**Background**
Families and first-time pilots want a small folding camera quadcopter that goes in a bag and shows its picture on their own phone. We sell it through toy retailers as a set with a twin-stick remote, at 200,000 sets a year.

**Goals**
- Fly for 10 minutes on one 3.7 V lithium battery. The battery comes out by hand and charges from any USB port.
- Fold, without guards, into a pouch of 210 x 90 x 60 mm.
- Weigh at most 120 g in flight with guards fitted.
- Send live 720p video over 50 m and obey the remote over 70 m.
- Let the pilot set the view anywhere from level to straight down before take-off.
- Have guards that come off without tools and keep the blades off a flat wall that the craft drifts into.
- Stop all rotors from one key.

**Constraints**
- Each rotor mount carries 0.55 N of lift.
- The craft flies in dry weather, indoors or in light air. It must survive a 1 m fall onto a wooden floor.
- The remote is at most 145 mm wide, and 52 mm deep over its sticks. It holds phones from 65 to 80 mm wide, up to 165 mm long and 8 mm thick.
- The remote runs on ordinary cells from a shop, behind a cover that needs a tool.
- Retailers want the remote to look like a full-size transmitter, with two antennas that fold.
- Factory cost is at most US$16 a set, with the battery and remote.
- The maker is a consumer-goods factory with its own toolroom, plastics shop, board assembly and packing lines. Nearby suppliers offer die casting, sheet metal, extrusion, turned parts, carbon plate, springs, sintered parts, rubber, foam, thermoforming, motors, cells and fasteners.

**Design reasoning**

**Ten minutes from one small cell**

Weight and flight time come first. I aim for about 98 g bare and 10 g for the guards, to be confirmed on a scale. Hovering without guards then takes 0.96 / 4 = 0.24 N from each rotor.

Hover power falls as rotor diameter grows. A 55 mm rotor could sit straight on a small motor, but for the same lift it needs 106 / 55 = 1.9 times the ideal power of a 106 mm one. Even with no gear losses, that could cost a third of the flight, so I take 106 mm.

A rotor of that size wants about 2.1 mN·m at 7,300 rpm. An 8 x 16 mm coreless brushed motor gives 0.55 mN·m per ampere through 0.5 ohm. Driving the rotor directly, it would draw 2.1 / 0.55 = 3.8 A and turn 3.8² x 0.5 = 7 W into heat. Through 48 : 10 teeth at 85 % it needs 2.1 / (4.8 x 0.85 x 0.55) = 0.94 A and loses under half a watt in its winding. Brushless motors would last longer, but each needs a three-phase driver. The US$16 decides for brushed motors with one transistor each.

At hover each motor and its supply path need about 2.8 V of the cell's 3.7, so the four take 4 x 0.94 x 2.8 / 3.7 = 2.8 A from it. With the electronics, the whole craft draws about 3.3 A on average. A 700 mAh cell lasts 0.7 / 3.3 x 60 = 12.7 minutes if emptied, or 10 minutes on four fifths of its charge. The peak is 7.5 A, or 11 times capacity per hour, so I buy a cell rated for 25.

**Getting four arms past one body**

The rotor axes stand 69 mm out along the arms and 6.5 mm across them. Opened 29° from the cross axis, they lie 156 mm apart across the craft and 130 mm fore and aft.

If all arms folded at one level, the two on each flank would meet, because each is longer than the 51.5 mm between their hinges. Laid side by side, they would add a 10 mm arm to each flank of a 78 mm pack. That makes about 98 mm, and the pouch allows 90. So I put the rear arms 20.5 mm lower. The front pair swings 119° rearward above them, and the rear pair 119° forward. The high front arms need 28 mm legs, which fold because a leg left down would hit the open rear arm on the way back. The tail rests on two feet under the belly.

This height step also settles how the motor lies. An upright motor would stand beside the rotor shaft, toward the hinge, and needs 16 mm of can, 3 mm of pinion and two walls, about 21 mm. On a folded front arm it would come down to z 22 and hit the rear shoulder of the body, which stands at 24. I lay the motor along the arm and turn the corner with a crown wheel of module 0.3. The pinion is PA6 and the wheel acetal, since unlike plastics run together with less wear. A 1.5 mm steel shaft turns in two oiled bronze bushes, and lift seats the wheel's hub against the lower bush. Dry weather lets me leave out seals and put six 2.3 mm vents over each motor.

Each arm's root is a ring on a 6 mm journal of the lower shell. The screw through its middle also joins the shells, so four of the six shell screws sit inside the hinges. The ends of the slot are the stops. A bowed acetal leaf, 1.4 mm thick on a 17 mm span, clicks into two notches. Between them it is bent by 0.75 mm, a strain of 6 x 1.4 x 0.75 / 17² = 2.2 %, where acetal snap fits are allowed about 3.5 % in repeated use. I expect about 90 mN·m from it, or 1.3 N at the rotor axis, so an arm that is knocked toward its folded place swings away. A knock the other way goes into the stop.

Lift of 0.55 N at 69 mm puts 38 N·mm on the root. The neck's two side walls alone, 1.9 thick and 5 high, have a section modulus of 16 mm³, so they see 2.4 MPa. ABS yields at about 40 MPa, so it has ample margin there; the fall will govern.

**Moulded pieces and what they ask for**

At 200,000 sets, moulding pays for every plastic piece. The shells, arms and covers are ABS, with a 1.1 mm wall in the hull and draft on the deep faces. The shells part along a stepped seam, so that the high front hinges and the low rear ones both open along the pull. Arms, guards and blades come in two hands.

Blades and guards are polypropylene, which bends in a knock where ABS would crack. Each blade swings freely on a 2.4 mm post, so a strike folds it. The hub under it is PA6, tough enough to be pressed over a knurled shaft end. Shafts are headed from wire, bushes sintered, cell contacts stamped, and foam and rubber pads die cut.

For the guards I considered a full hoop round each rotor. That is a mould about 120 mm across and roughly 370 mm of rail per guard. A narrow loop out along the arm would take the least plastic, but nose-on or tail-on the rotors would reach 16 mm further than it does. So each loop carries a rim that runs round the blade tips from the craft's side to its nose or tail, 62 mm from the axis and 9 mm past the tips. The rim is about 88 mm long. A second strut from the pod holds its far end, which would otherwise bend into the blades too easily. At the side the rim stops 7° short, or the guards of two folded arms would meet. The whole guard measures about 70 x 80 mm and clips on under the pod.

**Camera, battery and wires**

The view only has to be set before take-off, so the camera tilts by hand through 90° against two rubber rings. A servo would add cost and weight. The camera's ribbon makes a loop in the nose and runs down to a video board in the belly. The video aerial lies across the nose, away from cell and boards.

The cell sits in a cemented case with its own protection and micro-USB charger. It slides out at the tail past a latch whose barb catches by 0.8 mm. Chamfered lower corners stop it going in upside down. The socket is in the front face, so the battery charges outside the craft.

Motor leads pass through the arm's ring in a gutter, clear of the screw, and a slack loop takes up the fold. All motor leads end in keyed plugs.

**A remote that holds a phone**

A fixed cradle for a 165 mm phone would break the 145 mm limit. A separate folding clamp, about 11 mm thick, laid on the back of a remote that is already 46 mm deep would break the 52. So the lower edge of the face itself becomes two arms, which swing down 125° against springs and carry soft grooved jaws. They open to 175 mm.

The remote draws about 30 mA. Three AAA cells of some 1,000 mAh give around 30 hours, so heavier AA cells aren't needed. One screw locks their door. The antennas are empty mouldings for the look; the working aerial is a wire in the case. Each stick's dome and knob are separate pieces, because the narrow neck between them would otherwise be an undercut.

**Assembly and service**

Each arm is built complete, with motor, shaft, hub, cover and blades. The battery bay with the flight board goes into the lower shell, then the camera, video board and belly cover. Leaves and arms drop in from above, the leads are plugged in, the top shell goes on, and screws come up from below. A blade changes with one screw. A motor can't come out until the pressed hub is pulled and the crown wheel is out of its way, so the spare part is a whole arm, fitted with the hull open.

**The check**

- Ten minutes on 3.7 V: missed with guards on. Without them I expect it, to be tested. With them each motor takes 0.94 x 108 / 98 = 1.04 A at about 3.0 V, so the craft draws 4 x 1.04 x 3.0 / 3.7 + 0.5 = 3.9 A, and four fifths of the charge last 0.56 / 3.9 x 60 = 8.6 minutes. A larger cell adds about 3 g and brings the draw to 4.0 A, so it needs 4.0 / 6 / 0.8 = 0.83 Ah. At the same thickness that is about 22 x 43 mm. The case leaves about 3 mm in width and in length, so such a cell would have no room to swell. Cell, case and bay have to be worked out together.
- Battery removal: met, by hand past a latch that lets go at 3.5 N. USB charging, outside the craft: not shown. The charge current isn't set in the model yet, and must stay within the 0.5 A of a plain USB port.
- Pouch: met, at 187 x 78 x 51 mm. The blades set the length: the front ones lie along their arms and the rear ones point forward.
- Flying mass: not shown until craft, guards and larger cell are weighed. I estimate 108 g against 120 with the present cell. At 3.7 V I expect 4 x 0.39 = 1.56 N of lift, 1.5 times that weight. The larger cell will take about 3 g of the 12 g left. Lift is then 1.4 times the weight, and the climb on a low cell has to be tested.
- 0.55 N per rotor mount: met, with 2.4 MPa in the neck against the 40 at which ABS yields.
- Video at 50 m and control at 70 m: to be tested.
- View from level to straight down: met, 90°.
- Guards: they come off by hand. They touch a side wall about 9 mm before the blades, and a wall at nose or tail 62 - 53 = 9 mm before them. The drift speed that they can stop within that distance has to be worked out from their stiffness. I expect a push of some 2.4 N to bend a loop into its blades; the stiffness of the rim and its second strut has to be tested. A guard of the wrong hand also clips on, and leaves the blades bare at nose or tail. Guards and arms must therefore carry matching marks, which the model doesn't have yet.
- Stop key: provided, to be tested. It works through the radio and controller; only pulling the battery isolates the motors. After one second without the remote's signal, the controller lands the craft and stops the rotors by itself, so that nobody reaches between turning blades. That landing is to be tested too.
- 1 m fall: to be tested. Dry use: met, without seals. Whether the craft holds its place in light air, up to 1.5 m/s, has to be flown.
- Remote size: met with the holder stowed, 130 mm wide and 46 mm deep.
- Phones: the span is met, 175 mm against 165. The groove's mouth is 8.55 mm, so a square-edged 8 mm phone enters by only 0.3 mm; its grip is to be tested, and the groove made wider if it slips. A thick phone case won't fit.
- Shop cells behind a screwed door, and two folding antennas: met. Whether the remote looks full-size is for the retailers to say.
- Cost: not costed. Pieces, bought parts and assembly have to be priced against the US$16 before release. Brushed motors, the hand-tilted camera, guards short of a full hoop and empty antennas serve it.

I also watch the blades, which pass only 2.2 mm above their arms before play is taken up. What play and bending leave of that must be worked out before release.

The model that follows still has the 700 mAh cell. The larger one must follow before we promise ten minutes with guards on. Please don't release the craft before the guards' stiffness and the landing on a lost link are tested, because both protect people.

design.py (build123d, millimetres) builds the pieces and their assembly, and ends with product, the parts list, where each made piece names the folder of its shop programs. Its other words: bodies: what moves as one, the first standing still; joins: how the copies of a body hold; joints: a tree, each at 0 in the pose drawn; stops: copies that meet at the end of a range; couples: gears, screws, belts and cables; followers: pushed along until they touch; springs: their two ends; cables: drawn only; order: each copy with the way it comes from, and how far; show: about six seconds of the product at work; beside: lies by the product; bends: pressed aside as the other moves; limbs: a latch, tab or flap that bends as part of its piece; yearly: how many are made in a year; spec: the ratings, loads, sizes and flows of such a product; drives: what moves each axis; tools: tool points with their payload; balances: it walks, flies, swims or balances. Part 1 of 3:

FILE: design.py
"""Folding camera quadcopter with its remote. The nose points to -y, the craft's left side to +x."""

import functools
from math import acos, atan2, cos, degrees, hypot, pi, radians, sin, sqrt, tan

from build123d import *


# ---- Axes
PIVOT_X = 21                     # arm hinges from the centre plane
FRONT_Y, REAR_Y = -21, 30.5      # arm hinges along the body
FRONT_Z, REAR_Z = 41.7, 21.2     # top faces of the arms
SWEEP, FOLD = 29, 119            # open angle from the cross axis; swing to the folded place
REACH, CRANK = 69, 6.5           # rotor axis from the hinge, along and across the arm
BLADE_PIVOT, ROTOR_R = 5.7, 53
BLADE_SWING = (-109, 117)        # until its trailing or leading edge meets the hub
ROTOR_POSE = (90, 92, 94, 90)    # each hub from its arm's direction
CAMERA_Y, CAMERA_Z, CAMERA_TILT = -43.3, 21.7, 90

# ---- Body. Outlines are the left half from nose to tail: x, y and the corner's radius
WALL, RIB, DRAFT, BOSS_DRAFT = 1.1, 0.9, 0.7, 1.3
RIM = [(0, -57.9, 70), (15.9, -56.4, 3), (21.5, -50, 5), (27.2, -17, 3), (17.7, -3, 4), (16.9, 44.5, 2)]
EAVES = [(0, -56.6, 70), (15.5, -55.2, 3), (20.3, -49.4, 5), (25.9, -17.3, 3), (16.9, -3.4, 4), (14, 43.2, 2)]
KNEE_Z, EAVES_Z = 35, 50         # the top shell's sides lean in between these
EAVES_ROUND = 1.3
# y, crown; x and z of the spine's edge; x and z of the wing's root; z of the wing at x = 32
ROOF = [(-62, 41.4, 14.8, 40.9, 17.0, 40.3, 39.9), (-44, 45.0, 14.8, 44.1, 18.0, 42.7, 41.6),
        (-26, 47.5, 14.8, 46.3, 18.5, 44.8, 43.0), (-8, 48.5, 14.8, 47.2, 18.5, 46.2, 43.2),
        (10, 48.3, 14.8, 47.0, 18.5, 46.2, 43.2), (28, 47.0, 14.8, 45.8, 18.5, 45.0, 42.0),
        (46, 44.9, 14.8, 43.8, 18.5, 43.0, 40.0)]
ROOF_KNOTS = [0, 6.7, 11.1, 13.6, 14.8, 16.6, 18.5, 20.5, 24.5, 32]      # the same in every section
PANEL = [(0, -26.5, 30), (12.6, -23.5, 5), (13.6, 0, 60), (11.8, 37.5, 3), (6.5, 35.3, 2)]
PANEL_LINE, PANEL_DEPTH = 0.5, 0.2
TUB = [(13.2, -31.2, 2), (16.9, -24, 4), (17.5, -3, 60), (16.8, 44.4, 2)]
TUB_Z, TUB_TAPER = 9, 1.2
WING_Z = 33.2                    # underside of the wings and the nose
SHOULDER = [(14, 16.7), (25.2, 21.6, 2), (28.2, 36.4, 2), (14, 44)]
SHOULDER_Z, SHOULDER_TOP, SHOULDER_SLOPE = 12.7, 24, 18
NOSE_SEAM, FRONT_SEAM, WAIST_SEAM, REAR_SEAM = 39, 40.7, 38.3, 20.2
SEAM = [(-90, NOSE_SEAM), (-49, NOSE_SEAM), (-38, FRONT_SEAM), (-10, FRONT_SEAM), (-3.5, WAIST_SEAM),
        (7, WAIST_SEAM, 1.5), (10.4, REAR_SEAM, 1.5), (90, REAR_SEAM)]
EYES = [(13, 37.6), (15.5, 36.4), (19.3, 36.6), (21, 38.2), (21, 42)]      # lower edge of the nose strip: x, z
SCOOP = [(-3, 29.5, 0.5), (-1.3, 19.5, 0.5), (-11, 19.5, 0.5)]             # in each flank: y, z
SCOOP_OUT, SCOOP_IN = 18.5, 16.1
NICK_Y, NICK_W, NICK_TOP = 6, 2.6, 16.5
BUTTON_Y, BUTTON_D, BUTTON_SEAT, BUTTON_TOP = -5, 7.6, 45.6, 48.6
NOSE_SCREW = (12.5, -51)
LAMP_X, LAMP_Y, LAMP_Z = 5.5, -48.5, 38.3                                   # they shine through the smoked nose strip
WIFI_AERIAL, WIFI_AERIAL_AT, FORK_X = (1.6, 31), (-41, 41.5), 11            # a quarter wave across the nose: its size, y and z
SLOT_W, NOSE_SLOT, FLOOR_SLOT = 13.5, (-37.8, -36.2), (-27.5, -24)          # they pass the ribbon's 12.5 wide end, and the plugs
LUG_X, LUG_T, LUG_R = 10, 1.7, 4

# ---- Screws: thread-forming pan heads, in pilots of 0.8 d
SMALL, SMALL_PILOT, SMALL_CLEAR = 1.4, 1.1, 1.6
LARGE, LARGE_PILOT, LARGE_CLEAR = 1.7, 1.35, 1.9
DEEP_PILOT = 1.42                # the mouth of a pilot that has draft
BOSS_D, HEAD_ROOM, HEAD_SINK, SMALL_SINK = 3.6, 3.6, 1.5, 1.2

# ---- Arm. Its origin is the hinge axis at the height of its top face
ARM_HALF, ARM_WALL, ARM_DRAFT, ARM_DEPTH, COVER_T = 4.85, 0.95, 1.5, 10.5, 1
NECK_TOP, NECK_BOTTOM, NECK_WALL = -1.2, -7.2, 1.9
NECK_STEP, NECK_RAMP = (19.5, 15.5), (21, 25.5)      # where the top steps, on the inner and outer side; where the underside falls
SLOT_H = 8.3
RING_BORE, JOURNAL_D, JOURNAL_H, END_PLAY = 6.2, 6, 2.6, 0.1
HINGE_BOSS, SLEEVE_BORE = 3.3, 3.5                                          # the top shell's boss in the ring's sleeve
GUTTER, GUTTER_Z, WINDOW = (2.7, 3.9), -3.2, (4.1, 7.5, 4.4)                # the gutter is as wide as both leads, the window passes their plug
LEAF, LEAF_SPAN, LEAF_BOW, LEAF_PRESS = (18.6, 3, 1.4), 17, 0.9, 0.2        # detent: 90 mN m, and 2 % strain in the leaf between the notches
TRACK_R, TRACK_TOP, NOTCH_R, NOTCH_FLANK = 4.5, -4.2, 3.85, 40
POD_R, POD_TOP, CAP_R, BAND_R, BAND_SHIFT, BAND_TOP = 9.9, 1.3, 8.3, 9.4, 1.6, -6
SKIRT_R, LIP_R, LIP_Z, SKIRT_Z, SKIRT_OPEN = 9.1, 10.1, -13.85, -14.7, 6.4  # the guard lies between the pod and the lip
VENT_D, VENT_FIRST, VENT_PITCH, VENT_V = 2.3, 13, 4.6, 2.05
COVER_SCREWS = [(REACH - 11.3, CRANK - 6.6), (REACH - 11.3, CRANK + 6.6), (REACH - 38, CRANK)]
LEG_Z, LEG_R, LEG_TOP_W, LEG_FOOT_W, LEG_FOOT_T, LEG_LEAN = -13.75, 2.2, 9.2, 6, 3, 3.5
PIN_D, PIN_L, PIN_SEAT, EYE_PLAY = 1.5, 12, 0.06, 0.1     # a grooved pin's seat is tighter than the pin, the eyes that it turns in are wider
LEG_LUG_T, PIP_R, PIP_D, PIP_H = 1.5, 3.4, 1.7, 0.35      # a pip on each side of the leg clicks past its lug: 80 mN m
CORD, RING_GAP = 1, 0.8          # the cord of a friction ring, and the gap that squeezes it

# ---- Rotor drive: a motor that lies in the arm, and one crown stage of 48 : 10
MOTOR_D, MOTOR_L, MOTOR_SHAFT, MOTOR_Z, MOTOR_FACE = 8, 16, 1, -5.3, 10.2
SADDLES, CUSHION, CUSHION_AT = (11, 24.6), (4, 6, 1.5), 14
MODULE, PINION_TEETH, WHEEL_TEETH, SHIFT, BACKLASH = 0.3, 10, 48, 0.3, 0.03
PINION_L, PINION_TIP, PINION_ROOT, PINION_END = 3, 1.86, 1.15, 6.2
PINION_GRIP = 0.05               # interference of the pinion on the motor's plain shaft
TOOTH_IN, TOOTH_OUT, TOOTH_TIPS, TOOTH_ROOT = 7, 8, (1.3, 1.36), 2          # tips and root from the motor's axis; contact ratio 1.15 at mid face
TOOTH_RELIEF = 0.06              # off each flank of a crown tooth: the mesh keeps its backlash when lift raises the wheel
WHEEL_FLOAT, HUB_FLOAT = 0.03, 0.12          # end play over the wheel and under the hub, which is pressed on against a feeler
SHAFT_D, SHAFT_TOP, SHAFT_SEAT, SHAFT_HEAD = 1.5, 3.7, -9.6, (2.6, 0.6)
SPIGOT_D, SPIGOT_Z = 1.3, 1.4    # the knurled end is 1.4 over its ridges: it passes wheel and bushes freely, and bites 0.07 a side into the hub
BUSH_D, BUSH_BORE, BUSH_L, BUSH_Z = 4, 1.53, 2, (-1.7, -6.2)
GRIP, PLUG_GRIP = 0.04, 0.02     # interference of a press fit in plastic, and of a plug in its socket

# ---- Rotor and guard, from the rotor axis at the height of the arm's top face
HUB_L, HUB_W, HUB_FLOOR, HUB_ROOF, HUB_SCREW_Z, HUB_TOP = 18, 7, 5.2, 7.3, 8.2, 9.2
HUB_Z = BUSH_Z[0] + BUSH_L + HUB_FLOAT
POST_D, ROOT_D, ROOT_T = 2.4, 5.8, 2
# Along the blade from its pivot: x, leading and trailing edge, height, pitch angle, thickness
BLADE = [(2, 2.2, -2.2, 0, 2, 1.4), (5, 3.3, -3.4, -0.05, 11, 1.3), (8, 4.7, -5.5, -0.15, 19, 1.25), (11, 5.55, -6.8, -0.3, 21, 1.2),
         (14, 5.6, -6.9, -0.45, 22, 1.15), (20, 5.1, -6.15, -0.7, 20, 1.1), (29, 4.3, -5.05, -1.05, 18, 1), (39, 3.4, -3.8, -1.45, 15, 0.9),
         (45, 2.85, -3.05, -1.7, 14, 0.85), (46.5, 2.35, -2.5, -1.75, 13, 0.8), (ROTOR_R - BLADE_PIVOT, 1.4, -1.5, -1.8, 13, 0.75)]
AEROFOIL, CAMBER = [(0.07, 0.05), (0.3, 1), (0.62, 0.6)], 0.012             # shares of the chord, and of the thickness above the least wall
BLADE_WALL, BLADE_EDGE, BLADE_TAIL = 0.75, 0.45, 0.9                        # the tail is no thinner than the melt fills
GUARD_RING, GUARD_WRAP, GUARD_PRESS, GUARD_TAB, TAB_ROOT = 2.2, 125, 0.04, (15.3, 4.8, 1.3), 5.5      # it pulls off with 6 N
COLLAR_T, COLLAR_TOP, COLLAR_WRAP = 1.2, -8.4, 50
RAIL_V, RAIL_TIP_V, RAIL_W = 11, 10.3, 2.4                                  # the loop meets the blades at 2.4 N inward or 1.3 N upward
RAIL_UNDER = [(0, -13.8), (7, -13.8, 30), (30, -10.9, 60), (50.5, -9.9, 17), (59.6, 3), (62, 8)]
RAIL_OVER = [(60, 8.9), (57.6, 4), (49, -7.4, 15), (30, -8, 60), (6, -10.55, 30), (0, -10.55)]
# The rim round the blade tips, from the craft's side to its nose or tail, and the strut under its far end: angles from the arm, and sections
GUARD_ARC, GUARD_BEAD, STRUT_AT, STRUT_W = (-22, 61), (60.8, 3.2), 55, 4.8
GUARD_RIM = [(59.6, 3.8), (62, 3.8), (61.95, 6.8), (59.65, 6.8)]
GUARD_STRUT = [(9.6, -13.7), (30, -10.9, 60), (50.5, -9.9, 17), (60.8, 4.8), (60.8, 6.2), (58.2, 5.7), (49, -7.4, 15), (30, -8, 60), (11.5, -10.65), (9.6, -10.65)]

# ---- Camera, about its tilt axis
CAMERA_W, CAMERA_H, CAMERA_FRONT, CAMERA_BACK, CAMERA_END, CAMERA_WALL = 16, 12.6, 9.3, 5.3, 8, 1.2
LENS_D, CAP_D, CAP_X, CAP_T = 6, 7.6, 12.45, 2.8
AXLE_D, AXLE_FLAT, AXLE_END, HUB_GAP, MODULE_BACK, RIBBON_W = 3.4, 1.35, CAP_X + 0.4, 0.08, -3, 6

# ---- Battery, bay, belly and boards
PACK_HALF, PACK_FRONT, PACK_BACK, PACK_TAIL, PACK_WALL = 12.5, -20.9, 45, 54, 1.1
PACK_Z, PACK_SEAM, PACK_TOP = 10.2, 15, 22.8
PACK_PEGS = [(9, -1), (-9, -1), (6.8, 47), (-6.8, 47)]
PACK_KEY, PACK_LEAD = 2, 0.9     # chamfers: the lower edges' one keys the pack, the nose's upper one leads it in
LATCH_ROOT, LATCH_BARB, LATCH_END, LATCH_W, LATCH_TRAVEL = 32, 43.2, 51, 8, 2.6
LATCH_ROOT_T, BARB_H = 1.7, 1    # the barb catches by 0.8, and lets go at 3.5 N
CELL, CELL_Y = (20, 40, 9), 23
BAY_HALF, BAY_FRONT, BAY_END, BAY_TOP, BAY_WALL = 14.1, -22.95, 41.4, 24.3, 1.2
BAY_SCREWS = [(10.7, -26.7), (-10.7, -26.7)]
PLUG_X, PLUG_Z, PLUG_PITCH, USB_X = 4.6, 15.8, 4, -5.6
BOARD_T = 0.8
FLIGHT_BOARD, FLIGHT_Y, FLIGHT_Z = (27, 58), 6, 33
BOARD_TOP = FLIGHT_Z + BOARD_T
FLIGHT_HOLES = [(x, y) for y in (-18, 30) for x in (-9.5, 9.5)]
BAROMETER, PAD_W, PAD_T, PAD_RING_T, PAD_HOLE = (0, 30.5), 8, 3, 2, 4
MOTOR_SOCKETS = {(side, front): (side * 11.2, -12.3 if front else 24.8) for side in (1, -1) for front in (True, False)}
SUPPLY_PADS, LAMP_SOCKET, LINK_SOCKET, AERIAL_PAD = [(0.5, -20.5), (4.5, -20.5)], (-4.6, -19.3), (11.2, -1), (-12, 14)
LEAD_PITCH, SOCKET_W, SOCKET_H, SOCKET_FLOOR, PLUG_TOP = 1.25, 3.2, 4.2, 1.2, 5.4       # 1.25 mm wire-to-board connectors
WIFI_BOARD, WIFI_Y, WIFI_Z, WIFI_MODULE_Y = (19, 56), 9, 5.2, 17
WIFI_PADS, WIFI_SOCKET = [(-7.3, y) for y in (-9.5, -7.3, -5.1)], (-4.5, WIFI_MODULE_Y + 6.1)
BELLY, BELLY_Z, BELLY_SCREWS, FOOT_Y = [(7.5, -28.5, 3), (12.2, -18.5, 4), (12.2, 41, 3)], 3, [(0, -8.5), (0, 33.5)], 36
BELLY_SINK = 3.4
CHARGE_BOARD, CHARGE_Y, CHARGE_Z = (22, 21.6), -8.8, 12.5
CELL_PADS = [(-4.5, 0), (4.5, 0)]
SWITCH_W, SWITCH_H, KEY_TRAVEL, KEY_PLAY = 4.5, 3.8, 0.25, 0.3

# ---- Remote: x to the right, y up, z out of its face, the shells' seam at z = 0
REMOTE_AT, REMOTE_LEAN, CASE_WALL = (-20.4, 170, 0), 7, 1.4
CASE = [(26, 0, 110), (61.6, 5.2, 3.2), (65.2, 32, 90), (62.4, 57.2, 4), (45.5, 61.8, 3), (40, 60.6, 3)]
FACE = [(26, 2, 110), (59.4, 6.8, 3.2), (62.8, 32, 90), (60, 54.8, 4), (45.5, 58.2, 3), (38.5, 55, 3)]
FACE_KNEE, FACE_Z, FACE_SAG, FACE_ROUND, BACK_Z, BACK_ROUND = 7.6, 12.2, 3.8, 2, -20.4, 5
BACK_TAPER = 0.0015              # the rear shell narrows by this share a millimetre
CREASE_Z, CREASE_DROP = (-8.2, -9.2), 0.45                                  # its top steps down behind the antennas
STICK, STICK_Z, STICK_TILT, DOME_R, BEZEL_R, KNOB_D, KNOB_Z = (47, 27), 1, 25, 13.6, 15.9, 9.6, (19.5, 26)
DOME_SKIRT = 76                  # degrees from its pole
LARGE_KEYS, LARGE_KEY_D, LARGE_KEY_TOP = [(x, 46.8) for x in (-53.7, -43.5, 43.5, 53.7)], 8, 11.3
KEY_PAD, KEY_PAD_R = (20.2, 29.8), 6.4
SMALL_KEYS = [(KEY_PAD[0] + KEY_PAD_R * x, KEY_PAD[1] + KEY_PAD_R * y) for x, y in ((1, 0), (0, 1), (-1, 0), (0, -1))]
SMALL_KEY_D, SMALL_KEY_TOP, KEY_SEAT = 6.4, 12.6, 7.4
PILOT_LAMPS, PILOT_D = [(4.7 * (k - 1.5), 45.2) for k in range(4)], 1.1
PILOT_PLAY = 0.2                 # of the light guide's pegs in their holes
TRIGGER, TRIGGER_SLOPE = (53.2, 59.7), 15.3
TRIGGER_PLAN = [(-6.2, -7, 1), (6.3, -4.8, 1), (6.5, 0), (6.3, 2.6, 1), (-6.3, 4, 1), (-6.5, 0)]
MAST_X, MAST_Y, MAST_NECK, MAST_FLANGE, MAST_PIVOT, MAST_LEAN, MAST_TURN = 36.3, 61.4, 9.1, 1.2, 4.3, 15, (-22, 14)
MAST_PIN_D, MAST_PIN_L, MAST_RING, MAST_CORE, ANTENNA_WALL = 2, 12, -1.5, 5, 1.1
EYE_GRIP, EYE_SLOT, ANTENNA_RIB = 0.08, 1.4, 5.2                                              # the antenna's slotted eyes pinch the pin
ANTENNA_L, ANTENNA_W, ANTENNA_TIP_W, ANTENNA_HEEL = 62, 12.4, 11, MAST_PIVOT - MAST_FLANGE - 0.05
HOLDER_SEAM = [(29.5, 13.2), (33, 9.9), (50, 9.9), (56, 11.4), (70, 11.4)]
HOLDER_PIVOT, HOLDER_R, HOLDER_SWING, HOLDER_WALL = (58.3, 8.1), 3.05, 125, 1
# The jaws open to 175, and grip a phone across its length with 4.2 N a side, across its width with 3.1 N
JAW, JAW_R, JAW_RIM, JAW_W, JAW_Z = (6.2, 3.8), 3.8, 6.3, 9, (1.3, 10.85)
HOLDER_JOURNAL, HOLDER_FLOOR, HOLDER_POCKET, HOLDER_SCREW = 4.2, -3.8, 3, 2
HOLDER_KEY, HOLDER_KEY_H = (3, 45, 95), 2.75                                                  # the stop key: radius, first and last angle
SPRING_ANCHOR, SPRING_POST, SPRING_Z, HOOK_POST, SPRING_SLOT = (3.5, 8.5), (42.3, 7), -3, 3.1, (15, 47, -6.1)
SPRING_D, SPRING_WIRE, SPRING_COILS, SPRING_STRETCH = 5.5, 0.7, 41, 5                         # stretched so far with the arm stowed
CASE_SCREWS = [(side * x, y) for x, y in ((58.9, 39.4), (58.6, 14.3)) for side in (1, -1)]
CASE_SPIGOT, CASE_SEAT = -0.7, -1.9
PANEL_SCREWS = [(side * x, y) for x, y in ((33, 43), (29.5, 19.5)) for side in (1, -1)]
RADIO_Z, RADIO_T = -5, 1.2                                                                    # top of the board
RADIO_BOARD = [(50, 15.6, 1), (54.4, 19.5, 1), (54.4, 42.8, 1), (57.4, 42.8, 1), (57.4, 53.4, 1), (45, 56.6, 1)]
CELL_SOCKET, RADIO_AERIAL, TAIL_HOLE = (-33, 50), (-27, 36), 4.5
AAA_D, AAA_L, AAA_Y, AAA_Z, AAA_PITCH = 10.3, 44.3, 34, -13.75, 10.8      # IEC R03 cells
WELL, WELL_Z, DOOR, DOOR_T, DOOR_SCREW = (49.6, 32.8), -8.5, (52, 36), 1.2, (9, 53.6)
SOUND_HOLES = (-38, 46)
# A contact presses 0.2 on the shortest cell (43.3) and 0.8 on the longest (44.5)
CONTACT_T, CONTACT_W, CONTACT_BAND, CONTACT_BACK, CONTACT_FINGER, CONTACT_ANGLE, CONTACT_RADIUS = 0.2, 4, 2, 9.2, 5, 164, 0.8
CONTACT_TAIL = [(0, 1.5), (-1.2, 1.5), (-1.2, 1.8), (-1.9, 1.2)]                              # one edge, with its barb
CONTACT_LUG, CONTACT_EYE = [(-4.6, 1.1, 0.6)], (-3.4, 1)                                      # an end contact's solder lug stands clear of the plastic


# ---- Sketches and features that the pieces share

def sketch(points, at=Plane.XY):
    """A polygon; a third number rounds that corner."""
    with BuildSketch(at) as face:
        Polygon(*[p[:2] for p in points], align=None)
        for x, y, radius in (p for p in points if len(p) > 2):
            fillet(face.vertices().sort_by_distance((x, y, 0))[0], radius)
    return face.sketch


def both(half):
    """A whole outline from its half at +x."""
    return half + [(-p[0], *p[1:]) for p in half[::-1] if p[0]]


def flipped(points, sx=1, sy=1):
    return [(sx * p[0], sy * p[1], *p[2:]) for p in points]


def rect(x0, x1, y0, y1, radius=0):
    return [(x, y, radius) if radius else (x, y) for x, y in ((x0, y0), (x1, y0), (x1, y1), (x0, y1))]


def polar(radius, angle, about=(0, 0)):
    return about[0] + radius * cos(radians(angle)), about[1] + radius * sin(radians(angle))


def inset(points, by):
    """The outline with every side moved inward."""
    sense = 1 if sum(a[0] * b[1] - b[0] * a[1] for a, b in zip(points, points[1:] + points[:1])) > 0 else -1
    moved = []
    for a, b, c in zip(points[-1:] + points[:-1], points, points[1:] + points[:1]):
        m, n = (Vector(p[1] - q[1], q[0] - p[0]).normalized() * sense for p, q in ((a, b), (b, c)))
        shift = (m + n) * (by / (1 + m.dot(n)))
        convex = m.cross(n).Z * sense > 0
        moved.append((b[0] + shift.X, b[1] + shift.Y, *(max(r - by if convex else r + by, 0.3) for r in b[2:])))
    return moved


def blend(a, b, share):
    return [tuple(u + (v - u) * share for u, v in zip(p, q)) for p, q in zip(a, b)]


def stack(levels, at=Plane.XY, mode=Mode.ADD, ruled=True):
    """A loft through (height, outline) levels."""
    return loft([sketch(points, at.offset(z)) for z, points in levels], ruled=ruled, mode=mode)


def prism(points, z0, z1, draft=0.0, at=Plane.XY, mode=Mode.ADD):
    """The outline at z0, drawn to z1 and narrowing by the draft angle."""
    if draft:
        return stack([(z0, points), (z1, inset(points, abs(z1 - z0) * tan(radians(draft))))], at, mode)
    return extrude(sketch(points, at.offset(z0)), z1 - z0, dir=at.z_dir, mode=mode)


def post(place, d, z0, z1, draft=0.0, at=Plane.XY, mode=Mode.ADD):
    """A round boss or hole, d across at z0, narrowing by the draft angle toward z1."""
    if draft:
        return turned([(0, z0), (d / 2, z0), (d / 2 - abs(z1 - z0) * tan(radians(draft)), z1), (0, z1)], place, mode, at)
    with BuildSketch(at.offset(z0)) as face:
        with Locations(place):
            Circle(d / 2)
    return extrude(face.sketch, z1 - z0, dir=at.z_dir, mode=mode)


def turned(profile, place=(0, 0), mode=Mode.ADD, at=Plane.XY):
    """A profile of (radius, height) revolved about the plane's normal through a place."""
    centre = at.from_local_coords(place)
    return revolve(sketch(profile, Plane(centre, at.x_dir, -at.y_dir)), Axis(centre, at.z_dir), mode=mode)


def bearing(angle, about=(0, 0)):
    """A level plane whose x points at this angle."""
    return Plane((*about, 0), (*polar(1, angle), 0), (0, 0, 1))


def capsule(length, width):
    return rect(-length / 2, length / 2, -width / 2, width / 2, width / 2 - 0.1)


CUT, KEEP = Mode.SUBTRACT, Mode.INTERSECT
SIDE = Plane.YZ                                              # sketches in y, z; heights along +x
FRONT = Plane.XZ                                             # sketches in x, z; heights along -y


def mirrored(part, about):
    with BuildPart() as other:
        add(part)
        mirror(about=about, mode=Mode.REPLACE)
    return other.part


# Each arm: name, side, whether it is a front one, hand (+1 folds clockwise) and the angle it points at
ARMS = [("front left", 1, True, -1, -SWEEP), ("front right", -1, True, 1, 180 + SWEEP),
        ("rear left", 1, False, 1, SWEEP), ("rear right", -1, False, -1, 180 - SWEEP)]
POD = (REACH, CRANK)


def hinge(side, front):
    return (side * PIVOT_X, FRONT_Y, FRONT_Z) if front else (side * PIVOT_X, REAR_Y, REAR_Z)


def arm_half(z):
    """Half the arm's width at a height."""
    return ARM_HALF - z * tan(radians(ARM_DRAFT))


def arm_plan(half, end=REACH):
    """The cranked beam from the hinge axis outward."""
    corner, foot = half * tan(pi / 8), half * sqrt(0.5)
    return [(foot, -foot), (CRANK + corner, CRANK - half, 1), (end, CRANK - half), (end, CRANK + half),
            (CRANK - corner, CRANK + half, 1.5), (-foot, foot)]


# ---- The body's skin

def rim_at(z):
    return blend(inset(both(RIM), 0.2), both(EAVES), (z - KNEE_Z) / (EAVES_Z - KNEE_Z))


@functools.cache
def roof(drop=0.0):
    """All that lies under the crowned top: a spine, and a wing falling away on each side."""
    sections = []
    for y, crown, xs, zs, xw, zw, edge in ROOF:
        spine = [(xs * share, crown - (crown - zs) * share ** 2) for share in (0, 0.45, 0.75, 0.92)]
        wing = [(xw + (32 - xw) * share, zw + (edge - zw) * share - 0.1) for share in (0.15, 0.45, 1)]
        half = [*spine, (xs, zs - 0.05), ((xs + xw) / 2, (zs + zw) / 2), (xw, zw), *wing[:-1], (32, edge)]
        with BuildSketch(FRONT.offset(-y)) as section:
            with BuildLine():
                add(Edge.make_spline([(x, z - drop) for x, z in flipped(half[:0:-1], -1) + half], parameters=[-s for s in ROOF_KNOTS[:0:-1]] + ROOF_KNOTS))
                Polyline((32, edge - drop), (32, 10), (-32, 10), (-32, edge - drop))
            make_face()
        sections.append(section.sketch)
    with BuildPart() as body:
        loft(sections)
    return body.part


def under_seam():
    return SEAM + [(90, -30), (-90, -30)]


@functools.cache
def top_skin(wall=0.0):
    """The top shell's outer body from the lowest seam up; with a wall, the room in it."""
    low = REAR_SEAM - bool(wall)
    with BuildPart() as shoulder:
        prism(inset(SHOULDER, wall) if wall else SHOULDER, low, 31, 3)
        top = [(x, SHOULDER_TOP - wall * 1.05 + (27 - x) * tan(radians(SHOULDER_SLOPE))) for x in (32, 10)]
        prism([(10, 10), (32, 10), *top], -50, -10, at=FRONT, mode=KEEP)
        if not wall:
            chamfer(max(shoulder.faces(), key=lambda f: f.normal_at().Z).edges(), 0.6)
    with BuildPart() as body:
        stack([(z, inset(points, wall)) for z, points in ((low, both(RIM)), (KNEE_Z, rim_at(KNEE_Z)), (EAVES_Z, both(EAVES)))])
        add(roof(wall), mode=KEEP)
        if not wall:
            fillet(max(body.faces(), key=lambda f: f.normal_at().Z).edges(), EAVES_ROUND)
        add([shoulder.part, mirrored(shoulder.part, Plane.YZ)])
    return body.part


@functools.cache
def lower_skin(wall=0.0):
    """The lower shell's outer body, reaching past the seam; with a wall, the room in it."""
    tub, rim = inset(both(TUB), wall), rim_at(NOSE_SEAM)
    wings = inset(both([*rim[:4], (13, 3.7)]), wall)
    high = FRONT_SEAM + 0.5 + bool(wall)
    with BuildPart() as body:
        stack([(TUB_Z + wall, inset(tub, TUB_TAPER - wall / 10)), (REAR_SEAM, tub), (high, inset(tub, -0.25))])
        if not wall:
            fillet(body.faces().sort_by(Axis.Z)[0].edges(), 0.7)
        stack([(WING_Z + wall, inset(wings, 1.1 - wall / 6)), (NOSE_SEAM, wings), (high, inset(wings, -0.05))])
        for side in (1, -1):
            plan = [(x if x > 16 else 13.6, *rest) for x, *rest in inset(SHOULDER, wall - 0.03)] if wall else SHOULDER
            prism(flipped(plan, side), REAR_SEAM + bool(wall), SHOULDER_Z + wall, 2)
    return body.part


def slot_plan(side, front):
    """The room that an arm's neck sweeps: its two ends are the stops."""
    neck = arm_plan(arm_half(NECK_BOTTOM + COVER_T) + 0.02, 30)
    folded = [polar(hypot(*p[:2]), degrees(atan2(p[1], p[0])) - FOLD) for p in neck[:3]]
    swept = [(0, 0), *(p[:2] for p in neck[:2:-1]), (30, -25), *folded[::-1]]
    x, y, _ = hinge(1, front)
    turned_out = [polar(hypot(u, v), degrees(atan2(v, u)) + SWEEP) for u, v in swept]
    return [(side * (x + u), y + (-v if front else v)) for u, v in turned_out]


def pack_window(z0, z1, gusset=0.0):
    """The battery's mouth; gussets in its lower corners stop a pack that is upside down."""
    half = PACK_HALF + 0.25
    return both([(half - gusset, z0)] * bool(gusset) + [(half, z0 + gusset), (half + 0.15, z1)])


def make_top_shell():
    with BuildPart() as inside:
        for _, side, front, _, _ in ARMS:
            x, y, z = hinge(side, front)
            top = EAVES_Z if front else 29
            # Screw boss in the ring's sleeve, with ribs as its thrust face; inboard they leave the gutter open
            post((x, y), HINGE_BOSS, z + NECK_BOTTOM - END_PLAY + JOURNAL_H, top, -BOSS_DRAFT)
            for angle in (45, -45):
                prism(rect(0.2 - GUTTER[0], 4.4, -RIB / 2, RIB / 2), z + NECK_TOP + END_PLAY, top, -DRAFT, bearing(90 - side * (90 - angle), (x, y)))
        for side in (1, -1):
            post((side * NOSE_SCREW[0], NOSE_SCREW[1]), BOSS_D - 0.2, WING_Z + HEAD_SINK + WALL, EAVES_Z, -1)
            prism(flipped(rect(7, 7 + RIB, 39.3, 44.5), side), BAY_TOP + 0.05, EAVES_Z, -0.5)       # holds the bay down
        post((0, BUTTON_Y), BUTTON_D + 2.4, BUTTON_SEAT, EAVES_Z)
    with BuildPart() as above:                                # ribs and bosses end inside the wall
        add(inside.part)
        add(top_skin(WALL / 2), mode=KEEP)
    with BuildPart() as below:
        add(inside.part)
        prism(rect(-40, 40, 20, 40), 0, REAR_SEAM, mode=KEEP)
    with BuildPart() as line:
        prism(both(PANEL), 40, EAVES_Z)
        prism(inset(both(PANEL), PANEL_LINE), 40, EAVES_Z, mode=CUT)
        add(roof(PANEL_DEPTH), mode=CUT)
    with BuildPart() as shell:
        add(top_skin())
        add(top_skin(WALL), mode=CUT)
        prism(under_seam(), -40, 40, at=SIDE, mode=CUT)
        add(line.part, mode=CUT)
        add([*above.part.solids(), *below.part.solids()])
        with BuildPart(mode=CUT):
            post((0, BUTTON_Y), BUTTON_D + 0.4, BUTTON_SEAT - 1, EAVES_Z)
            prism(pack_window(PACK_TOP + 0.2, REAR_SEAM - 1), -50, -40, at=FRONT)
            for _, side, front, _, _ in ARMS:
                x, y, z = hinge(side, front)
                post((x, y), DEEP_PILOT, z + NECK_BOTTOM + 2, z + NECK_TOP + 2.2, DRAFT)
            for side in (1, -1):
                post((side * NOSE_SCREW[0], NOSE_SCREW[1]), DEEP_PILOT, WING_Z + HEAD_SINK + 1, WING_Z + HEAD_SINK + 6.7, DRAFT)
    return shell.part


def scoop(side):
    with BuildPart() as hollow:
        prism(SCOOP, side * SCOOP_OUT, side * SCOOP_IN, 3, SIDE)
    return hollow.part


def camera_lug(side):
    """An ear under the nose, with a rib as the tilt stop."""
    outline = [(CAMERA_Y - LUG_R - 0.2, WING_Z + 0.4), (CAMERA_Y - LUG_R, CAMERA_Z - LUG_R, LUG_R - 0.1),
               (CAMERA_Y + LUG_R, CAMERA_Z - LUG_R, LUG_R - 0.1), (CAMERA_Y + LUG_R + 0.2, WING_Z + 0.4)]
    lean = tan(radians(DRAFT))
    edges = [(LUG_X - (z - CAMERA_Z) * lean, z) for z in (WING_Z + 1, 15)] + [(LUG_X + LUG_T + (z - CAMERA_Z) * lean, z) for z in (15, WING_Z + 1)]
    with BuildPart() as ear:
        prism(outline, side * (LUG_X - 1), side * (LUG_X + 3), at=SIDE)
        prism(flipped(edges, side), 30, 55, at=FRONT, mode=KEEP)
        prism(flipped(rect(CAMERA_W / 2 + 0.4, LUG_X + 0.5, CAMERA_Y - 0.6, CAMERA_Y + 0.6), side), CAMERA_Z + LUG_R, WING_Z + 0.4, -DRAFT)
        post((CAMERA_Y, CAMERA_Z), AXLE_D + 0.2, side * (LUG_X - 1), side * (LUG_X + LUG_T + 1), at=SIDE, mode=CUT)
    return ear.part


def seats():
    """For each arm: its side, whether it is a front one, its hinge in plan, and the floor of its slot."""
    return [(side, front, hinge(side, front)[:2], hinge(side, front)[2] + NECK_BOTTOM - END_PLAY) for _, side, front, _, _ in ARMS]


def sunk_screws():
    """The nose's and the bay's screws: the place of each, and the face of the lower shell that it is sunk in."""
    return [((side * NOSE_SCREW[0], NOSE_SCREW[1]), WING_Z) for side in (1, -1)] + [(place, TUB_Z) for place in BAY_SCREWS]


def make_lower_shell():
    floor = TUB_Z + WALL
    with BuildPart() as shell:
        add(lower_skin())
        add(lower_skin(WALL), mode=CUT)
        for side, front, (_, y), seat in seats():              # a rib braces the wall at the forward stop of each arm
            with BuildPart(mode=Mode.PRIVATE) as rib:
                prism(inset(slot_plan(side, front), -1.6), seat - 0.4, seat + 4.4, DRAFT)
                prism(inset(slot_plan(side, front), -0.15), seat - 1, seat + 5, -DRAFT, mode=CUT)
                prism(flipped(rect(PIVOT_X - 1.4, 30, y - 18, y - 6.3), side), seat - 1, seat + 5, DRAFT, mode=KEEP)
                add(lower_skin(WALL / 2), mode=KEEP)
            add(rib.part)
        prism(under_seam(), -40, 40, at=SIDE, mode=KEEP)
        with BuildPart(mode=CUT):
            prism(both(EYES), 48, 60, at=FRONT)
            prism(pack_window(floor, REAR_SEAM + 1, PACK_KEY - 0.1), -50, -40, at=FRONT)
        for side, front, _, seat in seats():
            prism(slot_plan(side, front), seat, seat + SLOT_H, -DRAFT, mode=CUT)
        with BuildPart():                                      # journals, and a slotted chair for each end of a detent leaf
            for side, _, (x, y), seat in seats():
                turned([(0, seat - 0.5), (JOURNAL_D / 2, seat - 0.5), (JOURNAL_D / 2, seat + JOURNAL_H - 0.4),
                        (JOURNAL_D / 2 - 0.4, seat + JOURNAL_H), (0, seat + JOURNAL_H)], (x, y))
                top, face = seat + LEAF[1] - 0.4, PIVOT_X - TRACK_R + LEAF_BOW
                back = face - LEAF[2] - LEAF_BOW * (1 - (LEAF_SPAN / LEAF[0]) ** 2)
                for end in (1, -1):
                    y0, y1, y2, y3 = (y + end * v for v in (LEAF_SPAN / 2, LEAF_SPAN / 2 + 0.35, LEAF[0] / 2 + 0.1, LEAF[0] / 2 + 1.1))
                    prism(flipped(rect(back - RIB, face + 0.7, y0, y3), side), seat - 0.4, top)
                    if y0 > TUB[1][1]:                         # it stands on a buttress where it overhangs the tub
                        prism(flipped(rect(back - RIB - 0.02, back - 0.3, y0 - end * 0.02, y3 + end * 0.02), side), top, floor - 0.3, -0.5)
                    slot = [(back, y0 - end), (face + 1, y0 - end), (face + 1, y1), (face + 0.05, y1), (face + 0.12, y2), (face - LEAF[2] - 0.03, y2), (back, y0)]
                    prism(flipped(slot, side), seat, top + 1, mode=CUT)
        with BuildPart():
            for side in (1, -1):
                add(camera_lug(side))
                # The flank is thicker behind the scoop and the nick
                stack([(floor - 0.3, flipped(rect(14.4, 15.8, -13.8, -0.6), side)), (REAR_SEAM, flipped(rect(14.9, 17, -13.6, -0.8), side)),
                       (FRONT_Z + NECK_BOTTOM - END_PLAY, flipped(rect(15.2, 17.1, -13.55, -1), side))])
                stack([(floor - 0.3, flipped(rect(14.4, 15.8, NICK_Y - 2.4, NICK_Y + 2.4), side)),
                       (NICK_TOP + 1, flipped(rect(14.6, 16.6, NICK_Y - 2.3, NICK_Y + 2.3), side))])
                # Lamp cradle
                prism(flipped(rect(LAMP_X - 2, LAMP_X + 2, LAMP_Y - 3.2, LAMP_Y - 1.2), side), WING_Z + WALL - 0.3, LAMP_Z - 0.7)
                post((side * LAMP_X, LAMP_Z), 3.06, -LAMP_Y, -LAMP_Y + 4, at=FRONT, mode=CUT)
                # Fork for the Wi-Fi aerial
                (y, z), r = WIFI_AERIAL_AT, WIFI_AERIAL[0] / 2 + 0.02
                prism(flipped(rect(FORK_X - 0.5, FORK_X + 0.5, y - 1.8, y + 1.8), side), z + 0.8, WING_Z + WALL - 0.3, -DRAFT)
                prism([(y - r, z - r, r - 0.02), (y + r, z - r, r - 0.02), (y + r + 0.05, z + 2), (y - r - 0.05, z + 2)], side * (FORK_X - 1), side * (FORK_X + 1), at=SIDE, mode=CUT)
            for place in BELLY_SCREWS:
                post(place, BOSS_D + 0.2, TUB_Z + 0.3, WIFI_Z + BOARD_T, 1.5)
            for place, z in sunk_screws():
                post(place, HEAD_ROOM + 2.2, z + 0.6, z + HEAD_SINK + WALL)
        with BuildPart(mode=CUT):
            for _, _, place, seat in seats():
                post(place, HEAD_ROOM, seat - 2, seat + JOURNAL_H - 1)
                post(place, LARGE_CLEAR, seat, seat + JOURNAL_H)
            for side in (1, -1):
                add(scoop(side))
                prism(flipped(rect(15.5, 19, NICK_Y - NICK_W / 2, NICK_Y + NICK_W / 2), side), TUB_Z - 1, NICK_TOP, 1)
            for place in BELLY_SCREWS:
                post(place, LARGE_PILOT, WIFI_Z, floor + 1)
            for place, z in sunk_screws():
                post(place, HEAD_ROOM, z - 1, z + HEAD_SINK)
                post(place, LARGE_CLEAR, z, z + HEAD_SINK + WALL)
            for (y0, y1), z in ((NOSE_SLOT, WING_Z), (FLOOR_SLOT, TUB_Z)):
                prism(rect(-SLOT_W / 2, SLOT_W / 2, y0, y1, 0.5), z - 0.5, z + WALL + 0.5)
    return shell.part


def make_nose_strip():
    rim = inset(rim_at(NOSE_SEAM), 0.3)
    with BuildPart() as strip:
        prism(rim, EYES[0][1], NOSE_SEAM - 0.05)
        prism(inset(rim, 0.3), 36, EYES[0][1])                  # each eye lies deeper, under a slat
        prism(inset(rim, 1.2), 35, 40, mode=CUT)
        prism(inset(both(EYES), 0.05), 48.6, 60, at=FRONT, mode=KEEP)
        for side in (1, -1):                                   # an eye round each nose boss
            x, y = side * NOSE_SCREW[0], NOSE_SCREW[1]
            prism(rect(x - 2.9, x + 2.9, y - 4.3, y + 2.9, 1), EYES[0][1] + 0.05, NOSE_SEAM - 0.05)
            post((x, y), BOSS_D + 0.1, 36, 40, mode=CUT)
    return strip.part


def key(d, top, seat, foot):
    """A round key: a cup with a stem that stands on its switch, and a flange that has play under the shell."""
    r, seat = d / 2, seat - KEY_PLAY
    with BuildPart() as part:
        turned([(0, top), (r - 0.1, top, 0.4), (r, seat), (r + 0.7, seat), (r + 0.7, seat - 1), (r - 0.95, seat - 1),
                (r - 1.05, top - 1.1), (1.1, top - 1.1), (0.9, foot), (0, foot)])
    return part.part


def make_power_button():
    with BuildPart() as button:
        add(key(BUTTON_D, BUTTON_TOP, BUTTON_SEAT, BOARD_TOP + SWITCH_H))
    return button.part


def make_belly_cover():
    plan = both(BELLY)
    with BuildPart() as cover:
        stack([(TUB_Z, plan), (BELLY_Z, inset(plan, 1.6))])
        fillet(cover.faces().sort_by(Axis.Z)[0].edges(), 0.8)
        stack([(TUB_Z, inset(plan, 1.05)), (BELLY_Z + 1, inset(plan, 2.35))], mode=CUT)
        for place in BELLY_SCREWS:
            post(place, HEAD_ROOM + 2.2, BELLY_Z + 0.5, WIFI_Z)
            post(place, HEAD_ROOM, BELLY_Z, BELLY_SINK, mode=CUT)
            post(place, LARGE_CLEAR, BELLY_Z, WIFI_Z, mode=CUT)
        for side in (1, -1):
            prism(flipped(rect(7.2, 8.8, FOOT_Y - 6, FOOT_Y + 1, 0.6), side), BELLY_Z + 0.3, 0, 3)
        for x in range(-6, 7, 3):                               # vents under the Wi-Fi board
            prism(rect(x - 0.6, x + 0.6, -4, 22, 0.5), BELLY_Z - 1, BELLY_Z + 2, mode=CUT)
    return cover.part


def bay_room():
    """The battery's channel and the plug's notch."""
    floor = TUB_Z + WALL
    with BuildPart() as room:
        prism(rect(BAY_WALL - BAY_HALF, BAY_HALF - BAY_WALL, BAY_FRONT + BAY_WALL, BAY_END + 2), floor, BAY_TOP - BAY_WALL, DRAFT)
        prism(rect(PLUG_X - 4.1, PLUG_X + 4.1, BAY_FRONT - 0.6, BAY_FRONT + 2), floor, PLUG_Z + 2.55, DRAFT)
    return room.part


def make_battery_bay():
    floor = TUB_Z + WALL
    with BuildPart() as bay:
        prism(rect(-BAY_HALF, BAY_HALF, BAY_FRONT, BAY_END), floor, BAY_TOP, DRAFT)
        for place in BAY_SCREWS:
            post(place, BOSS_D + 0.1, floor + HEAD_SINK, floor + 7.5, DRAFT)
            prism(rect(place[0] - 0.8, place[0] + 0.8, place[1], BAY_FRONT + 0.5), floor + HEAD_SINK, floor + 7, DRAFT)
            post(place, LARGE_PILOT, floor, floor + 7.5, mode=CUT)
        add(bay_room(), mode=CUT)
        for place in FLIGHT_HOLES:
            post(place, 3.3, BAY_TOP - 0.3, FLIGHT_Z, DRAFT)
            post(place, SMALL_PILOT, FLIGHT_Z - 5, FLIGHT_Z, mode=CUT)
        for x, _ in FLIGHT_HOLES[:2]:                          # these carry the board beside the power button
            post((x, BUTTON_Y), 2.4, BAY_TOP - 0.3, FLIGHT_Z, DRAFT)
        prism(rect(-LATCH_W / 2 - 1, LATCH_W / 2 + 1, LATCH_BARB - 4, BAY_END + 1), PACK_TOP, BAY_TOP + 1, mode=CUT)
    return bay.part


# ---- Battery

def pack_plan():
    return both([(PACK_HALF, PACK_FRONT, 1.2), (PACK_HALF, PACK_BACK + 1, 2), (7, PACK_TAIL, 2)])


def pack_mouths():
    """The openings for the socket and the micro-USB plug: x0, x1, z0, z1."""
    top = CHARGE_Z + BOARD_T
    return [(PLUG_X - 4.2, PLUG_X + 4.2, top, PLUG_Z + 2.6), (USB_X - 4.1, USB_X + 4.1, top - 0.2, top + 3.2)]


def make_battery_tray():
    with BuildPart() as tray:
        stack([(z, inset(pack_plan(), by)) for z, by in ((PACK_Z, PACK_KEY), (PACK_Z + PACK_KEY, 0.05), (PACK_SEAM, 0))])
        stack([(z, inset(pack_plan(), PACK_WALL + by)) for z, by in ((PACK_Z + PACK_WALL, 1.2), (PACK_Z + PACK_WALL + 1.15, 0.05), (PACK_SEAM, 0))], mode=CUT)
        for place in PACK_PEGS:
            post(place, 3, PACK_Z + 0.5, CHARGE_Z)
            turned([(0, CHARGE_Z), (0.8, CHARGE_Z), (0.8, PACK_SEAM + 0.4), (0.55, PACK_SEAM + 0.7), (0, PACK_SEAM + 0.7)], place)
        prism(rect(-9.5, 9.5, PACK_FRONT + 2.7, PACK_FRONT + 4), PACK_Z + 0.5, CHARGE_Z)
        post((0, LATCH_END - 1.5), 2.4, PACK_Z + 0.5, PACK_TOP - PACK_WALL - LATCH_TRAVEL, DRAFT)        # the latch bottoms here
        for x0, x1, z0, _ in pack_mouths():
            prism(rect(x0, x1, PACK_FRONT - 1, PACK_FRONT + 1.5), z0, PACK_SEAM + 1, mode=CUT)
    return tray.part


def make_battery_lid():
    half = LATCH_W / 2
    with BuildPart() as lid:
        prism(pack_plan(), PACK_SEAM, PACK_TOP, 1)
        prism(inset(pack_plan(), PACK_WALL), PACK_SEAM, PACK_TOP - PACK_WALL, 1, mode=CUT)
        for place in PACK_PEGS:
            post(place, 3.4, CHARGE_Z + BOARD_T, PACK_TOP - 0.5, -0.5)
            if place[1] < 0:
                prism(flipped(rect(abs(place[0]) + 1, PACK_HALF - 0.5, place[1] - 1.2, place[1] + 1.2), place[0] / abs(place[0])), PACK_SEAM + 0.1, PACK_TOP - 0.5, -0.5)
            post(place, 1.7, CHARGE_Z, PACK_SEAM + 1.5, mode=CUT)
        for x0, x1, _, z1 in pack_mouths():
            prism(rect(x0, x1, PACK_FRONT - 1, PACK_FRONT + 1.5), PACK_SEAM - 1, z1, mode=CUT)
        prism([(PACK_FRONT - 1, PACK_TOP - PACK_LEAD - 1), (PACK_FRONT + PACK_LEAD + 1, PACK_TOP + 1), (PACK_FRONT - 1, PACK_TOP + 1)], -15, 15, at=SIDE, mode=CUT)
        # Latch: a tapered tongue with a barb behind the top shell's tail wall, and a ridge for the thumb
        under = PACK_TOP - PACK_WALL
        prism([(LATCH_ROOT - 8, under), (LATCH_ROOT - 2, PACK_TOP - LATCH_ROOT_T), (LATCH_ROOT + 1, PACK_TOP - LATCH_ROOT_T), (LATCH_BARB + 2, under)], -half, half, at=SIDE)
        slit = both([(half + 1, LATCH_END + 1), (half + 1, LATCH_ROOT), (half, LATCH_ROOT), (half, LATCH_END)])
        prism(slit, PACK_TOP - 2, PACK_TOP + 1, mode=CUT)
        prism([(LATCH_BARB - 3, PACK_TOP), (LATCH_BARB, PACK_TOP), (LATCH_BARB, PACK_TOP + BARB_H), (LATCH_BARB - 0.5, PACK_TOP + BARB_H)], -half, half, at=SIDE)
        prism(rect(-half, half, LATCH_END - 1.2, LATCH_END), PACK_TOP, PACK_TOP + 1)
        post((USB_X, CHARGE_Y + 4), 1.5, PACK_TOP - 2, PACK_TOP + 1, mode=CUT)        # the charging lamp shines through
    return lid.part


def make_cell():
    with BuildPart() as cell:
        Box(*CELL, align=(Align.CENTER, Align.CENTER, Align.MIN))
        fillet(cell.edges().filter_by(Axis.Y), 2)
    return cell.part


def make_battery_socket():
    with BuildPart() as socket:
        prism(rect(-4, 4, 0, 7), CHARGE_Z + BOARD_T - PLUG_Z, 2.5)
        for x in (-PLUG_PITCH / 2, PLUG_PITCH / 2):
            prism(rect(x - 0.3, x + 0.3, 0, 5.5), -1.4, 1.4, mode=CUT)
    return socket.part


def make_battery_plug():
    """Its waist slides into the notch of the bay's front wall."""
    foot = TUB_Z + WALL - PLUG_Z
    with BuildPart() as plug:
        prism(rect(-3.95, 3.95, -3, 0), foot, 2.5)
        for y0, y1 in ((-3, BAY_FRONT - PACK_FRONT - 0.05), (BAY_FRONT + BAY_WALL - PACK_FRONT + 0.15, 0)):
            prism(rect(-4.8, 4.8, y0, y1), foot, 3.2)
        for x in (-PLUG_PITCH / 2, PLUG_PITCH / 2):
            prism(rect(x - 0.3, x + 0.3, -4.6, 5), -1.25, 1.25)
    return plug.part

# ---- Camera: each piece has its lens axis along z, pointing to -z

def camera_plan():
    return rect(-CAMERA_W / 2, CAMERA_W / 2, -CAMERA_H / 2, CAMERA_H / 2, 1.8)


ACROSS = Plane((0, 0, 0), (0, 0, 1), (1, 0, 0))              # its normal is the tilt axis, its y points up


def keyed(grow, z0, z1, at=Plane.XY, mode=Mode.ADD):
    """A length of the axle's section: round, with a flat toward +y."""
    with BuildSketch(at.offset(z0)) as face:
        Circle(AXLE_D / 2 + grow)
        with Locations((0, AXLE_FLAT + grow)):
            Rectangle(AXLE_D, AXLE_D, align=(Align.CENTER, Align.MIN), mode=CUT)
    return extrude(face.sketch, z1 - z0, dir=at.z_dir, mode=mode)


def make_camera_housing():
    plan = camera_plan()
    with BuildPart() as housing:
        stack([(-CAMERA_FRONT, inset(plan, 0.2)), (0, plan), (CAMERA_BACK, inset(plan, 0.05))])
        fillet(housing.faces().sort_by(Axis.Z)[0].edges(), 0.5)
        for side in (1, -1):
            post((0, 0), 7, side * 7, side * (LUG_X - HUB_GAP), 2, SIDE)
            for y0, y1, z0, z1 in ((-5.2, -3, -1.8, -0.6), (0.6, 1.8, 2.5, 5.2)):       # tilt stops
                prism(rect(y0, y1, z0, z1), side * 7.5, side * (LUG_X - 0.4), at=SIDE)
        prism(inset(plan, CAMERA_WALL), CAMERA_BACK, 2 - CAMERA_FRONT, DRAFT, mode=CUT)
        prism(rect(-6, 6, -4.3, 4.3, 1.2), -CAMERA_FRONT, 0.8 - CAMERA_FRONT, 10, mode=CUT)
        post((0, 0), LENS_D + 0.2, -CAMERA_FRONT, 0, mode=CUT)
        keyed(-GRIP / 2, -LUG_X, LUG_X, ACROSS, CUT)
    return housing.part


def make_camera_back():
    plan = inset(camera_plan(), 0.05)
    with BuildPart() as back:
        stack([(CAMERA_BACK, plan), (CAMERA_END - 1.4, inset(plan, 0.5)), (CAMERA_END, inset(plan, 2))])
        lip = inset(camera_plan(), CAMERA_WALL + 0.07)
        prism(lip, CAMERA_BACK - 1.8, CAMERA_BACK)
        stack([(CAMERA_BACK - 1.8, inset(lip, 1.1)), (CAMERA_END - 2, inset(lip, 1.15)), (CAMERA_END - CAMERA_WALL, inset(lip, 1.8))], mode=CUT)
        for side in (1, -1):                                   # two tabs, which the axle pins in the housing
            outer = CAMERA_W / 2 - CAMERA_WALL - 0.1
            prism(flipped(rect(outer - 1.35, outer, -3.1, 3.1), side), CAMERA_END - CAMERA_WALL, MODULE_BACK + 0.2, DRAFT)
        post((0, 0), AXLE_D + 0.1, -LUG_X, LUG_X, at=SIDE, mode=CUT)
        prism(rect(-RIBBON_W / 2 - 0.5, RIBBON_W / 2 + 0.5, -CAMERA_H, -3.2), CAMERA_BACK - 2, CAMERA_END + 1, -DRAFT, mode=CUT)      # the ribbon's neck is laid in here
    return back.part


def make_camera_module():
    with BuildPart() as module:
        prism(rect(-6.5, 6.5, -4.8, 4.8, 1), MODULE_BACK - 1, MODULE_BACK)
        prism(rect(-4, 4, -4, 4), 2 - CAMERA_FRONT, MODULE_BACK - 1)
        turned([(0, 0.9 - CAMERA_FRONT), (1.2, 0.9 - CAMERA_FRONT), (1.9, 0.3 - CAMERA_FRONT), (LENS_D / 2, 0.3 - CAMERA_FRONT, 0.4),
                (LENS_D / 2, 2 - CAMERA_FRONT), (0, 2 - CAMERA_FRONT)])
    return module.part


def cap_head():
    """The round boss outside an ear, with the step that carries a friction ring; z is the distance from the centre plane."""
    turned([(0, CAP_X - 0.5), (2.5, CAP_X - 0.5), (2.5, CAP_X), (CAP_D / 2, CAP_X + 0.03), (CAP_D / 2, CAP_X + CAP_T, 0.4), (0, CAP_X + CAP_T)])


def make_camera_axle():
    with BuildPart() as axle:
        cap_head()
        prism(rect(-0.25, 0.25, -CAP_D, CAP_D), CAP_X + CAP_T - 0.2, CAP_X + CAP_T, mode=CUT)
        # The shank goes through both ears, the housing and the tabs of its back
        post((0, 0), AXLE_D, LUG_X + 0.1, CAP_X)
        keyed(0, -AXLE_END, LUG_X + 0.1)
        chamfer(axle.faces().sort_by(Axis.Z)[0].edges(), 0.2)
        post((0, 0), SMALL_PILOT, -AXLE_END, 3.8 - AXLE_END, mode=CUT)
    return axle.part


def make_camera_cap():
    """It is keyed and screwed on the axle's right end"""
    with BuildPart() as cap:
        cap_head()
        keyed(0.05, CAP_X - 1, AXLE_END, mode=CUT)
        post((0, 0), SMALL_CLEAR, AXLE_END, CAP_X + CAP_T, mode=CUT)
        post((0, 0), 2.9, AXLE_END + 1, CAP_X + CAP_T, mode=CUT)
    return cap.part


# ---- Arms

def arm_parting(drop=0.0):
    """The seam between arm and cover, seen from the side."""
    high, low = NECK_BOTTOM + COVER_T - drop, -ARM_DEPTH - drop
    return [(-40, high), (NECK_RAMP[0] - drop / 2, high), (NECK_RAMP[1] - drop / 2, low), (110, low)]


WIRE_EXIT = 211                  # where the leads rise out of the gutter, from the arm's direction
NOTCHES = (180 - SWEEP, 180 - SWEEP + FOLD)


def beyond_track():
    """What is cut from the foot of the ring, to leave a round track from notch to notch."""
    first, last = NOTCHES[0] - 10, NOTCHES[1] + 10
    middle, corner = (first + last) / 2, TRACK_R / cos(radians(last - first) / 2)
    a, b = polar(6, first - 90, polar(TRACK_R, first)), polar(6, last + 90, polar(TRACK_R, last))
    return [a, (*polar(corner, middle), TRACK_R), b, polar(3, last, b), polar(corner + 8, middle), polar(3, first, a)]
